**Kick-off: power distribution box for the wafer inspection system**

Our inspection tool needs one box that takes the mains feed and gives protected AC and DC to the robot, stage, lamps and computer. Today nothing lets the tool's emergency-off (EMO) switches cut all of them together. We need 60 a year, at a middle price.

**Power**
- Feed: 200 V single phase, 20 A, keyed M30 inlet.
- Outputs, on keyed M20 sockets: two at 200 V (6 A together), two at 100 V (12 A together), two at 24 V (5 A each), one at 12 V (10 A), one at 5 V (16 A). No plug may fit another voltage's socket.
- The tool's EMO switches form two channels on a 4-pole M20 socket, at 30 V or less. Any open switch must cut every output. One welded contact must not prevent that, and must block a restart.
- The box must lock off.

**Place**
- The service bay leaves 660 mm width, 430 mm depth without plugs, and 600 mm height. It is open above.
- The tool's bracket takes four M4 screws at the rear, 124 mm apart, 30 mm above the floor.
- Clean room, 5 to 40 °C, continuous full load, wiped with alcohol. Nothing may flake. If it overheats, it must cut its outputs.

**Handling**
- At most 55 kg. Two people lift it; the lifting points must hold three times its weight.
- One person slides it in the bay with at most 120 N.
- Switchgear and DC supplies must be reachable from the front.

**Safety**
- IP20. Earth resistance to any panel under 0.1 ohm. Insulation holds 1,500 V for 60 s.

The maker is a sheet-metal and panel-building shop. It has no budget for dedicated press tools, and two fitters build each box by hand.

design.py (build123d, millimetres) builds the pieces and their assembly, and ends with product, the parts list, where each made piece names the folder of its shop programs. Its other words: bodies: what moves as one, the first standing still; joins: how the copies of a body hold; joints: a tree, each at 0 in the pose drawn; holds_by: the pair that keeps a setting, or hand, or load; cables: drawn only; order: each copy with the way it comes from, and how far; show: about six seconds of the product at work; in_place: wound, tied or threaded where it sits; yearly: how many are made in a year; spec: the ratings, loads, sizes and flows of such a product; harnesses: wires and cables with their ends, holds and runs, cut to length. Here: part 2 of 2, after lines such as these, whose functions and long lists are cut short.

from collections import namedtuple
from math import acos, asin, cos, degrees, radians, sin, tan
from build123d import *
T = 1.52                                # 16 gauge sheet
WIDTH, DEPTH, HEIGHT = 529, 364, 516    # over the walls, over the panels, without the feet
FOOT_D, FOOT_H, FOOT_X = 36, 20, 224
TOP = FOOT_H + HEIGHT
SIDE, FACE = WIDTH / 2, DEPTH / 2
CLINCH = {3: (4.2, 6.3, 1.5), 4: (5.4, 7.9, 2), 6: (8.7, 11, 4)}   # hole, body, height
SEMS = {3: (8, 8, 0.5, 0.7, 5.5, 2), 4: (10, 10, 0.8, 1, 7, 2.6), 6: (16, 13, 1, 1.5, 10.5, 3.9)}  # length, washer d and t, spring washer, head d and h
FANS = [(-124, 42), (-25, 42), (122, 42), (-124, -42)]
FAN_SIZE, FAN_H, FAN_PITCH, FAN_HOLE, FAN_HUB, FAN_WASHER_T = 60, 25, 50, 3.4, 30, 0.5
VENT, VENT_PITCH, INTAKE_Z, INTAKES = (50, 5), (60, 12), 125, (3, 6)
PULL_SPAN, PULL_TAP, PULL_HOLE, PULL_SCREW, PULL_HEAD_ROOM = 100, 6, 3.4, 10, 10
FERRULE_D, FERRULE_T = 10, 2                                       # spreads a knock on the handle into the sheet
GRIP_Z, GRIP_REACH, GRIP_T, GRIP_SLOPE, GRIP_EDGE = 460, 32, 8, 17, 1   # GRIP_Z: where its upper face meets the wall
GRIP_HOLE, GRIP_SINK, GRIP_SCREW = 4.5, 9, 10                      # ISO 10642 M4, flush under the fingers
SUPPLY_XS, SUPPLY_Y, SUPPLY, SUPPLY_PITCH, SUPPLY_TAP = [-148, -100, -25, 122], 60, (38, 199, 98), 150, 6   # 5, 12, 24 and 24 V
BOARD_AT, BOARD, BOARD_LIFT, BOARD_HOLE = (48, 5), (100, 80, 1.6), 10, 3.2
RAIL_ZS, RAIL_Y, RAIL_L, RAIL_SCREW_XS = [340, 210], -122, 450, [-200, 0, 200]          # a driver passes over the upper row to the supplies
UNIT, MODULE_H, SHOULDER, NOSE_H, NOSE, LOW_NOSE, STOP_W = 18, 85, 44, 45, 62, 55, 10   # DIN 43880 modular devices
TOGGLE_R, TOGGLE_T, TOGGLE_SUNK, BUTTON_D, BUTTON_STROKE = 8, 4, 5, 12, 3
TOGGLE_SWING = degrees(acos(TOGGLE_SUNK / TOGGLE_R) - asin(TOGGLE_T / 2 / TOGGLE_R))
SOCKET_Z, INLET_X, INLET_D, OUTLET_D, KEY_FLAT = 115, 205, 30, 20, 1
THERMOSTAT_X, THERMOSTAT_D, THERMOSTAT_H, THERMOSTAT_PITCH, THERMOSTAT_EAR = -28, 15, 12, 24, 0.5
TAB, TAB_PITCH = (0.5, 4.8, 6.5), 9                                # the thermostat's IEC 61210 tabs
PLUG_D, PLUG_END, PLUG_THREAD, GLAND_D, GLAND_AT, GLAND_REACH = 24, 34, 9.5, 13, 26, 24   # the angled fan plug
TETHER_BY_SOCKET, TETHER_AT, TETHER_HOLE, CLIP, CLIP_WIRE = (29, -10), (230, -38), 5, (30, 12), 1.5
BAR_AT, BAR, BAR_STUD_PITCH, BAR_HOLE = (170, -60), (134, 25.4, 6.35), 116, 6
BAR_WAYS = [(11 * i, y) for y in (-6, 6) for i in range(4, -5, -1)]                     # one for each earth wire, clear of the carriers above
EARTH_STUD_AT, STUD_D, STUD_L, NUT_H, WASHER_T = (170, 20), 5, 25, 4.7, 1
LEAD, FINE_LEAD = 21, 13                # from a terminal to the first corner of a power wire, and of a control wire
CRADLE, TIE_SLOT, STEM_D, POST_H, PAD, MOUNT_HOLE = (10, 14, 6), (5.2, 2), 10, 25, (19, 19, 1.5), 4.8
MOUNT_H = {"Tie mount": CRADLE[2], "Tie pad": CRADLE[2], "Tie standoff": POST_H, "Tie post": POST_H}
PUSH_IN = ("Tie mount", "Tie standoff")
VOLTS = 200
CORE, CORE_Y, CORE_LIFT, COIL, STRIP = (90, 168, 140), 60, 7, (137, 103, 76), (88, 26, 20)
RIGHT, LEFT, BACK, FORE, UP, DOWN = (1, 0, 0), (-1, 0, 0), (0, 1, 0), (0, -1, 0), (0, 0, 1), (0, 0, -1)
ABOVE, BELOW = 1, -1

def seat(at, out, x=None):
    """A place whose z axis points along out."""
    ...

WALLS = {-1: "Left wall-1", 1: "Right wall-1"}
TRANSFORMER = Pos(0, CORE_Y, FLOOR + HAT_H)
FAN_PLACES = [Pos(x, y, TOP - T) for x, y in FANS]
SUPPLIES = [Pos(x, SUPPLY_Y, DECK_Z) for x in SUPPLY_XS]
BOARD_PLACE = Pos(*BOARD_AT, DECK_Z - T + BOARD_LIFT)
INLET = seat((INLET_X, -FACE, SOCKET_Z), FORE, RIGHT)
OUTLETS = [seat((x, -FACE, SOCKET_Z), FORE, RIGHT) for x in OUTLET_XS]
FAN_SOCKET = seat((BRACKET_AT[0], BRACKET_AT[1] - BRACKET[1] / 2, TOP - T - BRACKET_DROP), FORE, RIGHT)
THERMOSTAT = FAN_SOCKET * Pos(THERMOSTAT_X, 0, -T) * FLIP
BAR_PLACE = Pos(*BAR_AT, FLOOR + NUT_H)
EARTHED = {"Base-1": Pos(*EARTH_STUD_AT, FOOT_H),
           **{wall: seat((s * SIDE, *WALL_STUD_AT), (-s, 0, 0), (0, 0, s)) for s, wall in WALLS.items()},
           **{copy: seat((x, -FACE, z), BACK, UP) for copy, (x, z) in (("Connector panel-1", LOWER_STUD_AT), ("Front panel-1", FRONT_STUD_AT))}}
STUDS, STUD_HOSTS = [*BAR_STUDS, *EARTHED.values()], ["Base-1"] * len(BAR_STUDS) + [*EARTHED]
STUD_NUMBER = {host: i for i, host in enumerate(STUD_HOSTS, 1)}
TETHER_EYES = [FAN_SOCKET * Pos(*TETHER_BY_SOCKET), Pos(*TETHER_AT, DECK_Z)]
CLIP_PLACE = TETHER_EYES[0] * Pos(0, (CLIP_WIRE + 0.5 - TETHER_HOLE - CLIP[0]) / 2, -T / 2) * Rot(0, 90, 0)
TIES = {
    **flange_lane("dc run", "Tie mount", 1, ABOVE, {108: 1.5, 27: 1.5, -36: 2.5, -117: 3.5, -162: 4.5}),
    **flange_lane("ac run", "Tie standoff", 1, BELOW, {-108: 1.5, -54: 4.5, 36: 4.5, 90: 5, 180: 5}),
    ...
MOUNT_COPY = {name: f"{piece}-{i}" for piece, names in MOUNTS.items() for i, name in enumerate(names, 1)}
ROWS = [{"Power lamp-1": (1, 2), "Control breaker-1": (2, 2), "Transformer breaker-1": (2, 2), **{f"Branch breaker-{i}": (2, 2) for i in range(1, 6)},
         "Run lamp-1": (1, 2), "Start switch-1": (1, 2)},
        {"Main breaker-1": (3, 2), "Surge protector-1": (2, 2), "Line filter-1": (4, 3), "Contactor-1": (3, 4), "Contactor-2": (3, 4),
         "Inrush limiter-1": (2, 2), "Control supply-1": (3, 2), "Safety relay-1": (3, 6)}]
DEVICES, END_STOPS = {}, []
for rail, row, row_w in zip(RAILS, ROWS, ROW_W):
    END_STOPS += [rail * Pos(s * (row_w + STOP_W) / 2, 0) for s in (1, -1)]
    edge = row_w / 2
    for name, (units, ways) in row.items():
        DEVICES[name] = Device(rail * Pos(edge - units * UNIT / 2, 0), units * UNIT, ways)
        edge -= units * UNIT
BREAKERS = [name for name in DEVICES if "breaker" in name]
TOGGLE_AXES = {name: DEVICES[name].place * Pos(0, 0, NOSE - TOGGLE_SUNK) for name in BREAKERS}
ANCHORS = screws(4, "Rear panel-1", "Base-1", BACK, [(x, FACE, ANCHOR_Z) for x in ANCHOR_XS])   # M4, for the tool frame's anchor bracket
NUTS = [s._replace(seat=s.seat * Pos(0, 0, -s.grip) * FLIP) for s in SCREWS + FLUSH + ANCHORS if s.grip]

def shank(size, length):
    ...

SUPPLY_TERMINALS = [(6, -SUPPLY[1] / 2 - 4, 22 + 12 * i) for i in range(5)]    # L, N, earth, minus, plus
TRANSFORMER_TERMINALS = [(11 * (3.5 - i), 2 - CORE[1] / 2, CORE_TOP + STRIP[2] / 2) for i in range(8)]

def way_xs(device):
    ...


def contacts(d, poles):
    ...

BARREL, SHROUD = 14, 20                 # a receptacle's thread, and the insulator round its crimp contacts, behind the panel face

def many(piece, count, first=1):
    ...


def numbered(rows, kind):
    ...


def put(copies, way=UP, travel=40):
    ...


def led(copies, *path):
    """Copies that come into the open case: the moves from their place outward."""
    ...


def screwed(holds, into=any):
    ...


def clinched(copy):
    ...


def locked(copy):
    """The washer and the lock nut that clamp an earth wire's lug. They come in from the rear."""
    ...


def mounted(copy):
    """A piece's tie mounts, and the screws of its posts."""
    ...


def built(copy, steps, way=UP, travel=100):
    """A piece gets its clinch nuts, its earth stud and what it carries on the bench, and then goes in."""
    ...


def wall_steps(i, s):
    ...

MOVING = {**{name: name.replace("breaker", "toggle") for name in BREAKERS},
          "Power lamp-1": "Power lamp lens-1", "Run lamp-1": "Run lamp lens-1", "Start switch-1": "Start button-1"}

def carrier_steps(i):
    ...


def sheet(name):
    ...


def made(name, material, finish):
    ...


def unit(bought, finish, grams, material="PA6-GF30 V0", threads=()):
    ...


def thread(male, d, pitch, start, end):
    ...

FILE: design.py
def socket(bought, d=OUTLET_D):
    return unit(f"keyed locking {bought}, M{d} x 1", "black plastic", 2 * d, threads=[thread(True, d, 1, (0, 0, 0), (0, 0, -BARREL))])


def supply_unit(volts, watts):
    taps = [thread(False, 3, 0.5, (0, y / 2, 0), (0, y / 2, SUPPLY_TAP)) for y in (-SUPPLY_PITCH, SUPPLY_PITCH)]
    return unit(f"enclosed switching power supply 200 V to {volts} V {watts} W with terminal cover", "aluminium", 700, "aluminium 5052-H32", taps)


def sems_unit(size, length):
    return unit(f"cross recess pan head screw M{size}x{length} with captive spring and plain washers", BRIGHT, size ** 3 / 28,
                "bolt steel 23MnB4", [thread(True, size, PITCH[size], (0, 0, 0), (0, 0, -shank(size, length)))])


def both(names, bought, finishes, grams):
    """The fixed and the moving part of one bought unit."""
    return {name: unit(bought, finish, g) for name, finish, g in zip(names, finishes, (grams, 5))}


PITCH = {3: 0.5, 4: 0.7, 6: 1}
GREY, BRIGHT = "light grey plastic", "#c9b27c metal"
PIECES = {
    **{name: sheet(name) for name in ("Base", "Stiffener", "Left wall", "Right wall", "Top cover", "Rear panel", "Front panel", "Connector panel",
                                      "Deck", "Fan bracket", "Rail carrier")},
    "Pull handle": made("Pull handle", "stainless steel 304", "chrome"),
    "Lifting grip": made("Lifting grip", "aluminium 6063-T6", "aluminium"),
    "Earth bar": made("Earth bar", "copper ETP", "tin"),
    "Interlock board": made("Interlock board", "FR4", "green plastic"),
    "Transformer": unit("isolating transformer 200 V to 100 V 1.5 kVA, interleaved and impregnated, with earthed screen, 130 C thermostat and IP20 terminals",
                        "dark grey steel", 17000, "electrical steel M400-50A"),
    "Thermostat": unit("disc thermostat 24 V 1 A, opens at 60 C", "black plastic", 6),
    **both(("Fan", "Fan rotor"), "axial fan 60 x 25, 24 V 2 W, 20 CFM", ("dark grey plastic", "black plastic"), 45),
    **both(("Main breaker", "Main toggle"), "lockable main circuit breaker 2-pole 250 V 25 A, IP20", (GREY, "red plastic"), 350),
    **both(("Control breaker", "Control toggle"), "circuit breaker 2-pole 250 V 2 A", (GREY, "black plastic"), 220),
    **both(("Transformer breaker", "Transformer toggle"), "circuit breaker 2-pole 250 V 10 A, curve D", (GREY, "black plastic"), 220),
    **both(("Branch breaker", "Branch toggle"), "circuit breaker 2-pole 250 V 15 A", (GREY, "black plastic"), 220),
    **both(("Power lamp", "Power lamp lens"), "white LED lamp 200 V 0.5 W", (GREY, "white plastic"), 45),
    **both(("Run lamp", "Run lamp lens"), "green LED lamp 24 V 0.5 W", (GREY, "green plastic"), 45),
    **both(("Start switch", "Start button"), "momentary push switch 24 V 6 A", (GREY, "green plastic"), 55),
    "Surge protector": unit("varistor surge protector 2-pole 275 V with thermal disconnectors", GREY, 200),
    "Contactor": unit("contactor 2-pole 40 A with mirror contact, coil 24 V DC 4 W with varistor", GREY, 380),
    "Safety relay": unit("emergency-off safety relay 24 V 2.5 W, two channels, cross-fault detection, monitored start", "yellow plastic", 210),
    "Control supply": unit("rail power supply 200 V to 24 V 60 W", GREY, 190),
    "Inrush limiter": unit("rail inrush current limiter 250 V 16 A with bypass relay, 23 A peak", GREY, 120),
    **{f"{volts} V supply": supply_unit(volts, watts) for volts, watts in ((24, 150), (12, 150), (5, 100))},
    "Line filter": unit("rail mains line filter 250 V 30 A with bleed resistor and IP20 terminals", "zinc steel", 450, "steel DC01"),
    "Mains inlet": socket("mains inlet 3-pole 250 V 30 A", INLET_D),
    # Each voltage has its own key, so that no plug fits another's socket; the keyways are left out
    "200 V outlet": socket("socket 3-pole 250 V 15 A, key A"),
    "100 V outlet": socket("socket 3-pole 125 V 15 A, key B"),
    **{f"{volts} V outlet": socket(f"socket 2-pole 30 A, key {key}") for volts, key in zip((24, 12, 5), "ABC")},
    "EMO socket": socket("signal socket 4-pole, key D"),
    "Fan socket": socket("signal socket 10-pole") | {"threads": [thread(True, OUTLET_D, 1, (0, 0, a), (0, 0, b))
                                                                 for a, b in ((0, -BARREL), (2.5, 2.5 + PLUG_THREAD))]},
    "Fan plug": unit("angled signal plug 10-pole with screw ring and cable gland", "black plastic", 20,
                     threads=[thread(False, OUTLET_D, 1, (0, 0, 2.5), (0, 0, 2.5 + PLUG_THREAD))]),
    **{name: unit(f"jam nut M{d} x 1", "nickel", 8, "brass C360", [thread(False, d, 1, (0, 0, 0), (0, 0, h))])
       for name, d, h in (("Inlet nut", INLET_D, 5), ("Jam nut", OUTLET_D, 4))},
    "Rail": unit(f"top-hat rail EN 60715 35 x 7.5 x {RAIL_L}", "zinc steel", 120, "steel DC01"),
    "Tether clip": unit(f"spring wire snap link {CLIP_WIRE} x {CLIP[0]}", "stainless steel", 1, "stainless spring steel 301"),
    "Handle ferrule": unit(f"handle ferrule {FERRULE_D} x {FERRULE_T} for M3", "chrome", 1, "brass C360"),
    "End stop": unit("rail end clamp", "grey plastic", 12),
    "Tie mount": unit(f"push-in cable tie mount for a {MOUNT_HOLE} hole", "white plastic", 1, "PA6 V0"),
    "Tie standoff": unit(f"push-in cable tie standoff {POST_H} high for a {MOUNT_HOLE} hole", "white plastic", 2, "PA6 V0"),
    "Tie post": unit(f"cable tie post {POST_H} high with M4 insert", "white plastic", 4, "PA6 V0", [thread(False, 4, 0.7, (0, 0, 0), (0, 0, 10))]),
    "Tie pad": unit(f"cable tie mount {PAD[0]} x {PAD[1]} with acrylic adhesive", "white plastic", 1, "PA6 V0"),
    # Hard feet slide at a friction of 0.2
    "Foot": unit(f"acetal glide foot {FOOT_D} x {FOOT_H} with steel washer", "#4d4528 plastic", 25, "acetal (POM)"),
    **{f"M{size} screw": sems_unit(size, SEMS[size][0]) for size in SEMS},
    "Pull handle screw": sems_unit(3, PULL_SCREW),
    **{f"M{size} clinch nut": {"bought": f"CLINCH M{size}"} for size in CLINCH},
    "Fan screw": {"bought": "ISO7045 M3x35", "finish": BRIGHT},
    **{name: {"bought": bought} for name, bought in {
        "Fan nut": "ISO10511 M3", "Fan washer": "ISO7089 M3", "Grip screw": f"ISO10642 M4x{GRIP_SCREW}",
        "Washer": f"ISO7089 M{STUD_D}", "Lock nut": f"ISO10511 M{STUD_D}", "Stud nut": f"ISO4032 M{STUD_D}",
        "Earth stud": f"STUD M{STUD_D}x{STUD_L}", "Standoff": f"STANDOFF M3x{BOARD_LIFT}"}.items()},
}
PIECES["Pull handle"]["threads"] = [thread(False, 3, 0.5, (x / 2, 0, 0), (x / 2, 0, PULL_TAP)) for x in (-PULL_SPAN, PULL_SPAN)]

SUPPLY_COPIES = ["5 V supply-1", "12 V supply-1", *many("24 V supply", 2)]
SOCKETS = ["Mains inlet-1", *many("200 V outlet", 2), *many("100 V outlet", 2), *many("24 V outlet", 2), "12 V outlet-1", "5 V outlet-1", "EMO socket-1"]
TOGGLES = {MOVING[name][:-2].lower() + (name[-2:] if "Branch" in name else ""): name for name in BREAKERS}

# Wiring: stranded single cores, all insulated for mains and numbered at both ends
# Screw terminals take ferrules (two wires share a twin ferrule), earth points ring lugs, and sockets crimp contacts that click in from behind.
# Q1 to Q5 are the branch breakers, QC and QT those of the control supply and the transformer, K1 and K2 the contactors.
DC_OUTS = ["5V", "12V", "24V_A", "24V_B"]
FRAME_FAST, PANEL_ON = screwed("Base-1", WALLS[1])[0]["put"][-1], "@Connector panel-1 group"


def end(on, by, place, points, names, out, **more):
    """The wire ends at some of a part's terminals. names: one for each point, a dash where it isn't used."""
    pins = {name: (place * Pos(p)).position for name, p in zip(names.split(), points) if name != "-"}
    return {"on": on, "by": by, "at": sum(pins.values(), Vector()) / len(pins), "out": Vector(out), "pins": pins, **more}


def rail_end(name, side, names):
    device = DEVICES[name]
    return end(name, "ferrule", device.place, [(x, side * (MODULE_H / 2 - 2), SHOULDER / 2) for x in way_xs(device)], names, (0, 0, side), row=LEFT)


def poles(label, name, side, names="L N"):
    """An end of its own for each pole, where wires run singly."""
    return {f"{label} {pole}": rail_end(name, side, "- " * i + pole) for i, pole in enumerate(names.split())}


def supply_end(i, names):
    return end(SUPPLY_COPIES[i], "ferrule", SUPPLIES[i], SUPPLY_TERMINALS, names, FORE, row=UP)


def transformer_end(names):
    return end("Transformer-1", "ferrule", TRANSFORMER, TRANSFORMER_TERMINALS, names, FORE, row=LEFT)


def socket_end(copy, place, names, amps, d=OUTLET_D):
    count = len(names.split())
    return end(copy, f"crimp contacts {count}", place * Pos(0, 0, -SHROUD), contacts(d, count), names, BACK, drawn=copy, fitted_in_place=True, amps=amps)


def bar_end(first, last=None):
    """Ways 1 to 9 are the bar's front row from the right, 10 to 18 its rear row."""
    ways = range(first, (last or first) + 1)
    return end("Earth bar-1", "ring M4", BAR_PLACE, [(*BAR_WAYS[i - 1], BAR[2]) for i in ways], " ".join(map(str, ways)), FORE if first < 10 else BACK, row=UP)


def stud_end(host, out):
    return end(f"Earth stud-{STUD_NUMBER[host]}", f"ring M{STUD_D}", EARTHED[host], [(0, 0, T + NUT_H)], "PE", out, row=Plane(EARTHED[host]).z_dir)


def fan_end(i, out, aside):
    return end(f"Fan-{i}", "lead", FAN_PLACES[i - 1] * seat((0, 0, -4), UP, out), [(FAN_SIZE / 2, aside + s) for s in (-0.75, 0.75)], "plus minus", out)


ENDS = {
    "inlet": socket_end(SOCKETS[0], INLET, "L N PE", 30, INLET_D) | {"after": PANEL_ON},
    **{f"outlet {i}": socket_end(SOCKETS[i], OUTLETS[i - 1], "L N PE", 15) for i in range(1, 5)},
    **{f"{name} outlet": socket_end(SOCKETS[8 - i], OUTLETS[7 - i], "plus minus", 30) for i, name in enumerate(DC_OUTS)},
    "emo socket": socket_end(SOCKETS[9], OUTLETS[8], "1 2 3 4", 5),
    "fan socket": socket_end("Fan socket-1", FAN_SOCKET, "1 2 3 4 5 6 7 8 9 10", 5),
    "fan plug": {"on": "Fan socket-1", "drawn": "Fan plug-1", "by": "crimp contacts 10", "at": (FAN_SOCKET * Pos(0, -GLAND_REACH, GLAND_AT)).position,
                 "out": DOWN, "after": "Fan plug-1"},
    "main in": rail_end("Main breaker-1", BELOW, "L N"), **poles("main out", "Main breaker-1", ABOVE),
    **poles("surge", "Surge protector-1", ABOVE), "surge earth": rail_end("Surge protector-1", BELOW, "PE"),
    **poles("filter in", "Line filter-1", ABOVE), **poles("filter out", "Line filter-1", BELOW), "filter earth": rail_end("Line filter-1", BELOW, "- - PE"),
    **poles("K1 in", "Contactor-1", BELOW, "N L"), **poles("K1 out", "Contactor-1", ABOVE, "N L"),
    **poles("K2 in", "Contactor-2", ABOVE), **poles("K2 out", "Contactor-2", BELOW),
    **{f"K{i} {label}": rail_end(f"Contactor-{i}", side, names)
       for i in (1, 2) for label, side, names in (("top", ABOVE, "- - 21 A1"), ("foot", BELOW, "- - 22 A2"))},
    **poles("QC in", "Control breaker-1", ABOVE), "QC out": rail_end("Control breaker-1", BELOW, "L N"),
    **poles("QT in", "Transformer breaker-1", ABOVE), "QT out": rail_end("Transformer breaker-1", BELOW, "L N"),
    **{label: pole for i in range(1, 5) for label, pole in poles(f"Q{i} in", f"Branch breaker-{i}", ABOVE).items()},
    "Q5 in": rail_end("Branch breaker-5", ABOVE, "L N"),
    **{f"Q{i} out": rail_end(f"Branch breaker-{i}", BELOW, "L N") for i in range(1, 6)},
    "limiter in": rail_end("Inrush limiter-1", ABOVE, "L N"), "limiter out": rail_end("Inrush limiter-1", BELOW, "L N"),
    "control in": rail_end("Control supply-1", ABOVE, "L N"), "control out": rail_end("Control supply-1", BELOW, "plus minus"),
    "power lamp": rail_end("Power lamp-1", BELOW, "N L"), "run lamp": rail_end("Run lamp-1", BELOW, "X1 X2"), "start": rail_end("Start switch-1", BELOW, "13 14"),
    "relay top": rail_end("Safety relay-1", ABOVE, "A1 A2 13 14 23 24"),
    "relay start": rail_end("Safety relay-1", BELOW, "S33 S34"), "relay emo": rail_end("Safety relay-1", BELOW, "- - S11 S12 S21 S22"),
    "winding stat": transformer_end("1 2"), "transformer earth": transformer_end("- - core 0V"),
    "primary": transformer_end("- - - - L N"), "secondary": transformer_end("- - - - - - L N"),
    **{f"{name} {label}": supply_end(i, names) for i, name in enumerate(DC_OUTS) for label, names in (("in", "L N PE"), ("out", "- - - minus plus"))},
    **{f"J{i}": {"board": "Interlock board-1", "ref": f"J{i}"} for i in range(1, 5)},
    "jacket": {"by": "strip", "at": (BOARD_PLACE * Pos(BOARD[0] / 2 + 8, -BOARD[1] / 2 - 12)).position, "along": RIGHT},
    "cover stat": end("Thermostat-1", f"spade {TAB[1]}", THERMOSTAT, [(s * TAB_PITCH / 2, 0, THERMOSTAT_H) for s in (-1, 1)], "1 2", BACK),
    "fan 1": fan_end(1, RIGHT, -18), "fan 2": fan_end(2, RIGHT, -18), "fan 3": fan_end(3, FORE, -18), "fan 4": fan_end(4, BACK, -18),
    "bar right": bar_end(1), "bar outlets": bar_end(2, 5), "bar inlet": bar_end(6), "bar panel": bar_end(7), "bar rail": bar_end(8, 9),
    "bar front": bar_end(10), "bar floor": bar_end(11), "bar supplies": bar_end(12, 15), "bar left": bar_end(16, 18),
    "floor stud": stud_end("Base-1", FORE), "left stud": stud_end(WALLS[-1], BACK), "right stud": stud_end(WALLS[1], DOWN),
    "panel stud": stud_end("Connector panel-1", LEFT) | {"after": PANEL_ON}, "front stud": stud_end("Front panel-1", DOWN),
}
HOLDS = {name: {"tie": MOUNT_COPY[name], "at": (tie.place * Pos(0, 0, MOUNT_H[tie.piece] + tie.lift)).position, "along": Plane(tie.place).x_dir}
         for name, tie in TIES.items()}
# Breakouts between the ties, each placed from its neighbour
HOLDS |= {name: {"at": (HOLDS | ENDS)[near]["at"] + step, "along": along} for name, near, step, along in (
    ("control fork", "control riser 1", (0, 0, -75), UP), ("earth fork", "supply riser 2", (0, 0, -70), UP), ("rail fork", "bar rail", (0, -40, 70), UP),
    ("ac fork", "outlet hat 2", (26, 0, 0), RIGHT), ("dc fork", "outlet hat 1", (-28, 0, 0), RIGHT))}


def dress(a, b, *moves, **more):
    """A run that is bent by hand, and as long as its corners make it. Each move leads to the next corner:
    a number straight out of the terminal, a step (x, y, z), or the axes on which it comes level with b."""
    start, goal = (ENDS | HOLDS)[a], (ENDS | HOLDS)[b]
    corners = [start["at"]]
    for move in moves:
        if isinstance(move, str):
            corners.append(Vector([there if axis in move else here for axis, here, there in zip("xyz", corners[-1], goal["at"])]))
        else:
            corners.append(corners[-1] + (move if isinstance(move, tuple) else start["out"] * move))
    return {"via": [a, 0, *corners[1:], b], "dressed": True, **more}


def loom(*holds):
    """Straight, tied stretches from hold to hold."""
    return [dress(a, b, cover="ties") for a, b in zip(holds, holds[1:])]


def series(name, count):
    return [f"{name} {i}" for i in range(1, count + 1)]


def links(a, b, *lengths, leans=(14, -14)):
    """A bow for each pole, from a device's top to its neighbour's. They lean apart to pass each other."""
    ends = [(f"{a} {pole}", f"{b} {pole}") for pole in "LN"]
    return [[p, length, (ENDS[p]["at"] + ENDS[q]["at"]) / 2 + (0, lean, LEAD), q] for (p, q), length, lean in zip(ends, lengths, leans)]


def pair(net, a, b, mm2, amps, colours=("brown", "blue")):
    """Both wires of an AC circuit."""
    pin = lambda name, pole: f"{name}.{pole}" if name in ENDS else f"{name} {pole}.{pole}"
    return [[f"{net}_{pole}", pin(a, pole), pin(b, pole), f"{mm2} mm2 {colour}", amps] for pole, colour in zip("LN", colours)]


def earth(a, b, mm2=6):
    return ["PE", a, b, f"{mm2} mm2 green-yellow"]


def fine(net, a, b, colour, amps=0.05):
    return [net, a, b, f"0.34 mm2 {colour}", amps]


def harness(name, runs, wires, after=FRAME_FAST, **more):
    used = [stop for run in runs for stop in (run["via"] if isinstance(run, dict) else run) if isinstance(stop, str)]
    return {"name": name, "after": after, "ends": {k: ENDS[k] for k in used if k in ENDS}, "holds": {k: HOLDS[k] for k in used if k in HOLDS},
            "runs": runs, "wires": wires, **more}


BUS = ["Q4 in", "Q3 in", "Q2 in", "Q1 in", "QT in"]
WIRES_100V = ("black", "white")
FAN_CORES = list(zip("1 2 3 4 5 6 7 8 9 10".split(), ["LOOP", "+24V", *["+24V", "GND"] * 4],
                     "white brown green yellow grey pink blue red black violet".split(), [0.02] * 2 + [0.09] * 8))   # DIN 47100 colours
HARNESSES = [
    harness("Earth bonds",
            [dress("bar right", "right stud", 33, "xy"), ["bar floor", 68, "floor stud"], ["bar panel", 145, (152, -130, 33), "panel stud"],
             ["bar rail", 85, "rail fork"], dress("surge earth", "rail fork", 36, "xy"), dress("filter earth", "rail fork", LEAD, "y", (74.5, 0, -20))],
            [earth("bar right.1", "right stud.PE"), earth("bar floor.11", "floor stud.PE"), earth("bar panel.7", "panel stud.PE"),
             earth("bar rail.8", "surge earth.PE"), earth("bar rail.9", "filter earth.PE")]),
    # Unfiltered mains enters no loom. With the main breaker off, only the wires from the inlet stay live.
    harness("Inlet",
            [["inlet", 72, "main in"], ["bar inlet", 140, (178, -110, 80), "inlet"],
             *links("main out", "surge", 76, 69), *links("surge", "filter in", 68, 73)],
            [*pair("MAINS", "inlet", "main in", 6, 20), earth("bar inlet.6", "inlet.PE"),
             *pair("ON", "main out", "surge", 6, 20), *pair("ON", "surge", "filter in", 6, 20)]),
    # Up to the branch breakers every wire has the main breaker's size.
    harness("Standby feed",
            [dress("filter out L", "K1 in L", 39, "x"), dress("filter out N", "K1 in N", 31, "x"),
             *links("K1 out", "K2 in", 64, 105, leans=(-8, -22)),
             *[dress(f"filter out {pole}", "standby riser 2", LEAD, "xy") for pole in "LN"], *loom(*series("standby riser", 2)),
             *[dress(f"QC in {pole}", "standby riser 1", LEAD, "xy") for pole in "LN"]],
            [*pair("STANDBY", "filter out", "K1 in", 6, 20), *pair("STANDBY", "filter out", "QC in", 6, 0.6), *pair("K1", "K1 out", "K2 in", 6, 20)]),
    harness("Switched feed",
            [*[dress(f"K2 out {pole}", "feed riser 2", 24, "xy") for pole in "LN"], *loom(*series("feed riser", 2)),
             *[dress(f"Q4 in {pole}", "feed riser 1", LEAD, "xy") for pole in "LN"],
             *[link for a, b in zip(BUS, BUS[1:]) for link in links(a, b, 66, 66)],
             dress("limiter out", "feed riser 2", LEAD, "xy"), dress("primary", "feed riser 2", 24, (0, 0, 45), "xy"),
             dress("secondary", "feed riser 2", 24, (0, 0, -30), "xy"), dress("Q5 in", "feed riser 1", LEAD, "xy")],
            [*pair("BUS", "K2 out", "Q4 in", 6, 20), *[wire for a, b in zip(BUS, BUS[1:]) for wire in pair("BUS", a, b, 6, 20)],
             *pair("PRIMARY", "limiter out", "primary", 2.5, 7.5), *pair("SECONDARY", "secondary", "Q5 in", 4, 15, WIRES_100V)]),
    # The power lamp's thin wires lie behind the 2 A breaker. The front panel's earth wire has a loop, so that the panel can be drawn off.
    harness("AC branches",
            [dress("control in", "ac run 1", 17, "yz"), dress("limiter in", "ac run 2", 17, "yz"), ["QC out", 42, "power lamp"],
             *[dress(f"{breaker} out", f"ac run {i}", 19, "yz") for breaker, i in (("Q5", 2), ("Q2", 3), ("QT", 3), ("Q1", 4), ("QC", 4))],
             *loom(*series("ac run", 5)), {"via": ["ac run 5", 115, "ac trunk 2"], "cover": "ties"}, *loom("ac trunk 2", "ac trunk 3"),
             {"via": ["ac trunk 3", 115, "ac floor 1"], "cover": "ties"}, *loom("ac floor 1", "ac floor 2", "ac fork", "outlet hat 2"),
             ["bar outlets", 70, (198, -112, 42), "ac floor 1"],
             *[dress(f"outlet {i}", hold, "y", "z") for i, hold in enumerate(("ac floor 1", "ac floor 2", "ac fork", "outlet hat 2"), 1)],
             ["bar front", 110, (228, -28, 55), "ac trunk 3"], ["ac trunk 2", 131, "ac trunk 1", 60, "front bond 1"],
             ["front bond 1", 280, (228, -145, 350), (205, -140, 305), (178, -130, 335), (185, -150, 395), "front stud"]],
            [*pair("CONTROL", "QC out", "control in", 0.75, 0.6), *pair("CONTROL", "QC out", "power lamp", 0.75, 0.01),
             *pair("LIMITER", "QT out", "limiter in", 2.5, 7.5), *pair("OUTLET1", "Q1 out", "outlet 1", 4, 15), *pair("OUTLET2", "Q2 out", "outlet 2", 4, 15),
             *pair("AC100", "Q5 out", "outlet 3", 4, 15, WIRES_100V), *pair("AC100", "Q5 out", "outlet 4", 4, 15, WIRES_100V),
             *[earth(f"bar outlets.{i + 1}", f"outlet {i}.PE", 4) for i in range(1, 5)], earth("bar front.10", "front stud.PE")]),
    # The supplies' earth wires cross the floor with the transformer's and the left wall's.
    harness("Supply feeds",
            [dress("Q3 out", "supply riser 1", 18, (0, 60, -18)), dress("Q4 out", "supply riser 1", 18, (36, 60, -16)),
             dress("24V_A in", "supply riser 1", 30, (-8, -7, -50)), ["supply riser 1", 70, "supply run 2"], ["supply riser 1", 72, "supply run 3"],
             *loom("supply run 1", "supply run 2"), *loom("supply run 3", "supply run 4"),
             dress("5V in", "supply run 1", "y", "z"), dress("12V in", "supply run 2", "y", "z"), dress("24V_B in", "supply run 4", "y", "z"),
             ["bar supplies", 145, (150, -10, 45), "earth hat 2"], ["bar left", 90, "earth hat 2"], *loom("earth hat 2", "earth run 1"),
             {"via": ["earth run 1", 118, "earth fork"], "cover": "ties"}, *loom("earth fork", "supply riser 2", "supply riser 1"),
             ["transformer earth", 100, "earth fork"],
             dress("earth run 1", "earth hat 1"), dress("earth hat 1", "earth run 2"), ["earth run 2", 140, (-252, -70, 75), "left stud"]],
            [*[wire for i, name in enumerate(DC_OUTS) for wire in pair(f"SUPPLY{4 - i // 2}", f"Q{4 - i // 2} out", f"{name} in", 2.5, 1.5)],
             *[earth(f"bar supplies.{i}", f"{name} in.PE", 2.5) for i, name in enumerate(DC_OUTS, 12)],
             earth("bar left.16", "transformer earth.core", 4), earth("bar left.17", "transformer earth.0V", 4), earth("bar left.18", "left stud.PE")]),
    harness("DC outputs",
            [*[dress(f"{name} out", f"dc run {i}", "y", "z") for name, i in zip(DC_OUTS, (5, 4, 3, 1))], *loom(*series("dc run", 5)),
             {"via": ["dc run 5", 105, "dc trunk 1"], "cover": "ties"}, *loom(*series("dc trunk", 3)), {"via": ["dc trunk 3", 110, "dc floor 1"], "cover": "ties"},
             *loom("dc floor 1", "dc floor 2", "dc fork", "outlet hat 1"),
             *[dress(f"{name} outlet", hold, "y", "z") for name, hold in zip(DC_OUTS, ("dc floor 1", "dc floor 2", "dc fork", "outlet hat 1"))]],
            [[name + sign, f"{name} out.{pin}", f"{name} outlet.{pin}", f"{mm2} mm2 {colour}", amps]
             for name, mm2, plus, amps in zip(DC_OUTS, (6, 4, 1.5, 1.5), ("red", "yellow", "orange", "orange"), (20, 12.5, 6.3, 6.3))
             for sign, pin, colour in (("+", "plus", plus), ("-", "minus", "black"))]),
    # The start loop runs through both mirror contacts, so that a welded contactor blocks the start.
    harness("Control",
            [["J1", 70, "board 1"], ["J2", 56, "board 1"], ["J3", 50, "board 1"], dress("board 1", "control riser 1", "x", "y", cover="ties"),
             *loom("control riser 1", "control fork", "control riser 2"), ["winding stat", 100, (60, -70, 180), "control riser 2"],
             dress("control fork", "upper run 1", "z", "y", cover="ties"), *loom(*series("upper run", 4)),
             dress("control riser 2", "lower run 1", "z", "y", cover="ties"), *loom(*series("lower run", 4)),
             *[dress(a, f"upper run {i}", FINE_LEAD, "y", "z") for a, i in (("K1 top", 1), ("K2 top", 2), ("start", 3), ("relay top", 4))],
             dress("run lamp", "upper run 3", FINE_LEAD, (-12, 40.5, 0), "z"),
             *[dress(a, f"lower run {i}", FINE_LEAD, "y", "z") for i, a in enumerate(("K1 foot", "K2 foot", "control out", "relay start"), 1)]],
            [fine("VIN", "control out.plus", "J1.1", "red", 0.9), fine("GND", "control out.minus", "J1.2", "black", 0.9),
             fine("PERMIT", "J2.1", "relay top.A1", "red", 0.1), fine("GND", "J2.2", "relay top.A2", "black", 0.1),
             fine("PERMIT", "J2.3", "relay top.13", "red", 0.17), fine("OUT1", "J2.5", "relay top.14", "violet", 0.17),
             fine("PERMIT", "J2.4", "relay top.23", "red", 0.19), fine("OUT2", "J2.6", "relay top.24", "grey", 0.19),
             fine("OUT2", "J3.1", "run lamp.X1", "grey", 0.02), fine("GND", "J3.2", "run lamp.X2", "black", 0.02),
             fine("OUT2", "J3.3", "K2 top.A1", "grey", 0.17), fine("GND", "J3.4", "K2 foot.A2", "black", 0.17),
             fine("OUT1", "J3.5", "K1 top.A1", "violet", 0.17), fine("GND", "J3.6", "K1 foot.A2", "black", 0.17),
             fine("COOL", "J3.7", "winding stat.1", "yellow", 0.02), fine("LOOP", "J3.8", "winding stat.2", "yellow", 0.02),
             fine("START1", "relay start.S33", "start.13", "white"), fine("START2", "start.14", "K1 top.21", "white"),
             fine("START3", "K1 foot.22", "K2 top.21", "white"), fine("START4", "K2 foot.22", "relay start.S34", "white")]),
    harness("Emergency off", [{"via": ["relay emo", 110, "emo socket"], "cover": "yellow sleeve"}],
            [fine(f"EMO_{pin}", f"relay emo.{pin}", f"emo socket.{i}", colour)
             for i, (pin, colour) in enumerate((("S11", "violet"), ("S12", "violet"), ("S21", "grey"), ("S22", "grey")), 1)]),
    # A ten-core cable, stripped back for the board's plug. Its loop is so long that the cover's tether comes taut first.
    harness("Fan lead",
            [["J4", 70, (84, -38, 422), "jacket", 75, (140, -47, 393), "fan lead 1",
              400, (170, 45, 405), (185, 55, 460), (185, 0, 495), (175, -90, 470), (125, -150, 445), "fan plug"]],
            [[net, f"J4.{i}", f"jacket.{i}", f"0.25 mm2 {colour}", amps] for i, net, colour, amps in FAN_CORES],
            cables=[{"kind": "10x0.25 flexible control cable", "d": 6.5, "from": "jacket", "to": "fan plug",
                     "cores": [[net, i, i, colour, amps] for i, net, colour, amps in FAN_CORES]}]),
    # Laid on the bench, with the cover upside down
    harness("Cover",
            [["fan 1", 62, "fan run 1"], ["fan 4", 65, "fan run 1"], ["fan 2", 60, "fan run 2"], ["fan 3", 60, "fan drop 1"], *loom("fan run 1", "fan run 2"),
             {"via": ["fan run 2", 70, "fan drop 1", 65, "fan socket"], "cover": "ties"}, ["cover stat", 60, "fan socket"]],
            [["LOOP", "fan socket.1", "cover stat.1", "0.5 mm2 yellow", 0.02], ["+24V", "fan socket.2", "cover stat.2", "0.5 mm2 red", 0.02],
             *[[net, f"fan socket.{2 * i + k}", f"fan {i}.{pin}", f"AWG24 {colour}", 0.09]
               for i in range(1, 5) for k, net, pin, colour in ((1, "+24V", "plus", "red"), (2, "GND", "minus", "black"))]],
            after="Tie pad-1"),
]


def tether():
    """An insulating polyester cord, on which the opened cover hangs beside the right wall. Unplugged and unclipped, the cover is free."""
    # It is tied to the deck, and a loop at its other end lies in the clip; both are drawn as plain ends
    a, b = (CLIP_PLACE * Pos(0, -CLIP[0] / 2)).position, TETHER_EYES[1].position
    corners = [a, *[Vector(x, y, a.Z - 55) for x, y in ((a.X, a.Y), (b.X, a.Y), (b.X, b.Y))], b]
    through = []
    for p, q in zip(corners, corners[1:]):
        way = (q - p).normalized()
        through += [["case", p if p is a else p + way * 8, way], ["case", q if q is b else q - way * 8, way]]
    return {"d": 3, "finish": "white fabric", "through": through}


product = {
    "name": "Power distribution box of a wafer inspection system",
    "yearly": 60,
    "pieces": PIECES,
    # The springs that throw the toggles and return the start button lie inside those bought units
    "bodies": {"case": ["Base-1"], "start": ["Start button-1"], **{joint: [MOVING[name]] for joint, name in TOGGLES.items()},
               **{f"fan {i}": [f"Fan rotor-{i}"] for i in range(1, 5)}},
    "joins": [*[[name, n.into, "press"] for name, n in numbered(NUTS, "clinch nut")],
              *[[f"Earth stud-{i}", host, "press"] for i, host in enumerate(STUD_HOSTS, 1)],
              *[[name, "Deck-1", "press"] for name in many("Standoff", 6)],
              ["Tether clip-1", "Fan bracket-1", "linked"],
              *[[MOUNT_COPY[name], tie.host, "snap" if tie.piece in PUSH_IN else "glue"] for name, tie in TIES.items() if tie.piece != "Tie post"],
              *[[name, f"Rail-{i}", "snap"] for i, row in enumerate(ROWS, 1) for name in row],
              *[[f"End stop-{i}", f"Rail-{(i + 1) // 2}", "clamp"] for i in range(1, 5)]],

    "joints": [
        *[{"name": joint, "type": "hinge", "on": "case", "moves": joint, "at": TOGGLE_AXES[name].position, "axis": LEFT if "Main" in name else RIGHT,
           "range": [0, 2 * TOGGLE_SWING], "holds_by": [name, MOVING[name]]} for joint, name in TOGGLES.items()],
        {"name": "start", "type": "slide", "on": "case", "moves": "start", "at": (DEVICES["Start switch-1"].place * Pos(0, 0, NOSE)).position,
         "axis": BACK, "range": [0, BUTTON_STROKE]},
        *[{"name": f"fan {i}", "type": "hinge", "on": "case", "moves": f"fan {i}", "at": p.position, "axis": DOWN} for i, p in enumerate(FAN_PLACES, 1)]],
    "cables": [tether()],
    "harnesses": HARNESSES,
    # The case is wired while its front, rear and top are open. The bar's screws and the studs' lock nuts follow their lugs.
    "order": [
        {"put": ["Base-1"]}, *clinched("Base-1"), put(many("Earth stud", 3), DOWN), put(many("Foot", 4), DOWN), *screwed("Foot"),
        *[step for hat in many("Stiffener", 2) for step in (*built(hat, mounted(hat)), *screwed("Base-1", hat))], *mounted("Base-1"),
        put(many("Stud nut", 3)), put("Earth bar-1"), put(many("Washer", 2)), put(many("Lock nut", 2)),
        put("Transformer-1", UP, 100), *screwed("Transformer-1"),
        *built("Deck-1", [put(many("Standoff", 6), DOWN), *mounted("Deck-1"), put(SUPPLY_COPIES), *screwed("Deck-1"),
                          put("Interlock board-1"), *screwed("Interlock board-1"),
                          *wall_steps(1, -1), *carrier_steps(1), *carrier_steps(2), *wall_steps(2, 1),
                          *[step for wall in WALLS.values() for into in ("Deck-1", *many("Rail carrier", 2)) for step in screwed(wall, into)]], UP, 200),
        *[step for wall in WALLS.values() for step in screwed("Base-1", wall)],
        *[led(step["put"], (0, 0, 60), (0, DEPTH, 0)) for step in screwed("Earth bar-1")],
        *[step for copy in ("Base-1", *WALLS.values()) for step in locked(copy)],
        *built("Connector panel-1", [put(SOCKETS, FORE), put(["Inlet nut-1", *many("Jam nut", 9)], BACK)], FORE),
        *screwed("Connector panel-1"), *locked("Connector panel-1"),
        *built("Top cover-1", [*[put([f"Fan-{i}", f"Fan rotor-{i}"], DOWN) for i in range(1, 5)], put(many("Fan screw", 16)),
                               put(many("Fan washer", 16), DOWN), put(many("Fan nut", 16), DOWN),
                               *built("Fan bracket-1", [put("Fan socket-1", FORE), put("Jam nut-10", BACK), put("Thermostat-1", BACK),
                                                        *screwed("Thermostat-1"), {"put": ["Tether clip-1"], "in_place": "opened"}], DOWN),
                               *screwed("Top cover-1", "Fan bracket-1"), *mounted("Top cover-1")]),
        led(["Fan plug-1"], (0, -15, 0), (0, 0, -20), (0, -60, 0)), *[step for wall in WALLS.values() for step in screwed("Top cover-1", wall)],
        put("Rear panel-1", BACK), *screwed("Rear panel-1"),
        *built("Front panel-1", [put(many("Pull handle screw", 4), BACK), put(many("Handle ferrule", 4), FORE), put(many("Pull handle", 2), FORE),
                                 *locked("Front panel-1")], FORE),
        *screwed("Front panel-1")],
    "show": [{"move": {"main toggle": 2 * TOGGLE_SWING}, "seconds": 1}, {"light": True, "seconds": 0.5},
             *[{"move": {"start": start, **{f"fan {i}": turn for i in range(1, 5)}}, "seconds": seconds, "steady": True}
               for start, turn, seconds in ((0, 1080, 1.5), (BUTTON_STROKE, 1440, 0.5), (0, 1800, 0.5), (0, 3240, 2))]],
    "spec": {"size": [WIDTH + 2 * GRIP_REACH, None, TOP], "grams": 47000, "volts": VOLTS, "watts": 4000, "ip": 20, "range_c": [5, 40],
             "mates": [[name, "M4"] for name, nut in numbered(NUTS, "clinch nut") if nut in NUTS[-len(ANCHORS):]],
             "flows": [{"of": "air", "bar": 0, "in": (SIDE - 5, CORE_Y, INTAKE_Z + VENT_PITCH[1] / 2), "out": (FANS[1][0] + 22, FANS[1][1] + 3, TOP - 3)}],
             # The grips together bear four times the weight; either handle alone slides the box.
             "loads": [{"on": copy, "newtons": newtons, "way": way} for piece, newtons, way in (("Lifting grip", 930, UP), ("Pull handle", 140, FORE))
                       for copy in many(piece, 2)]},
}
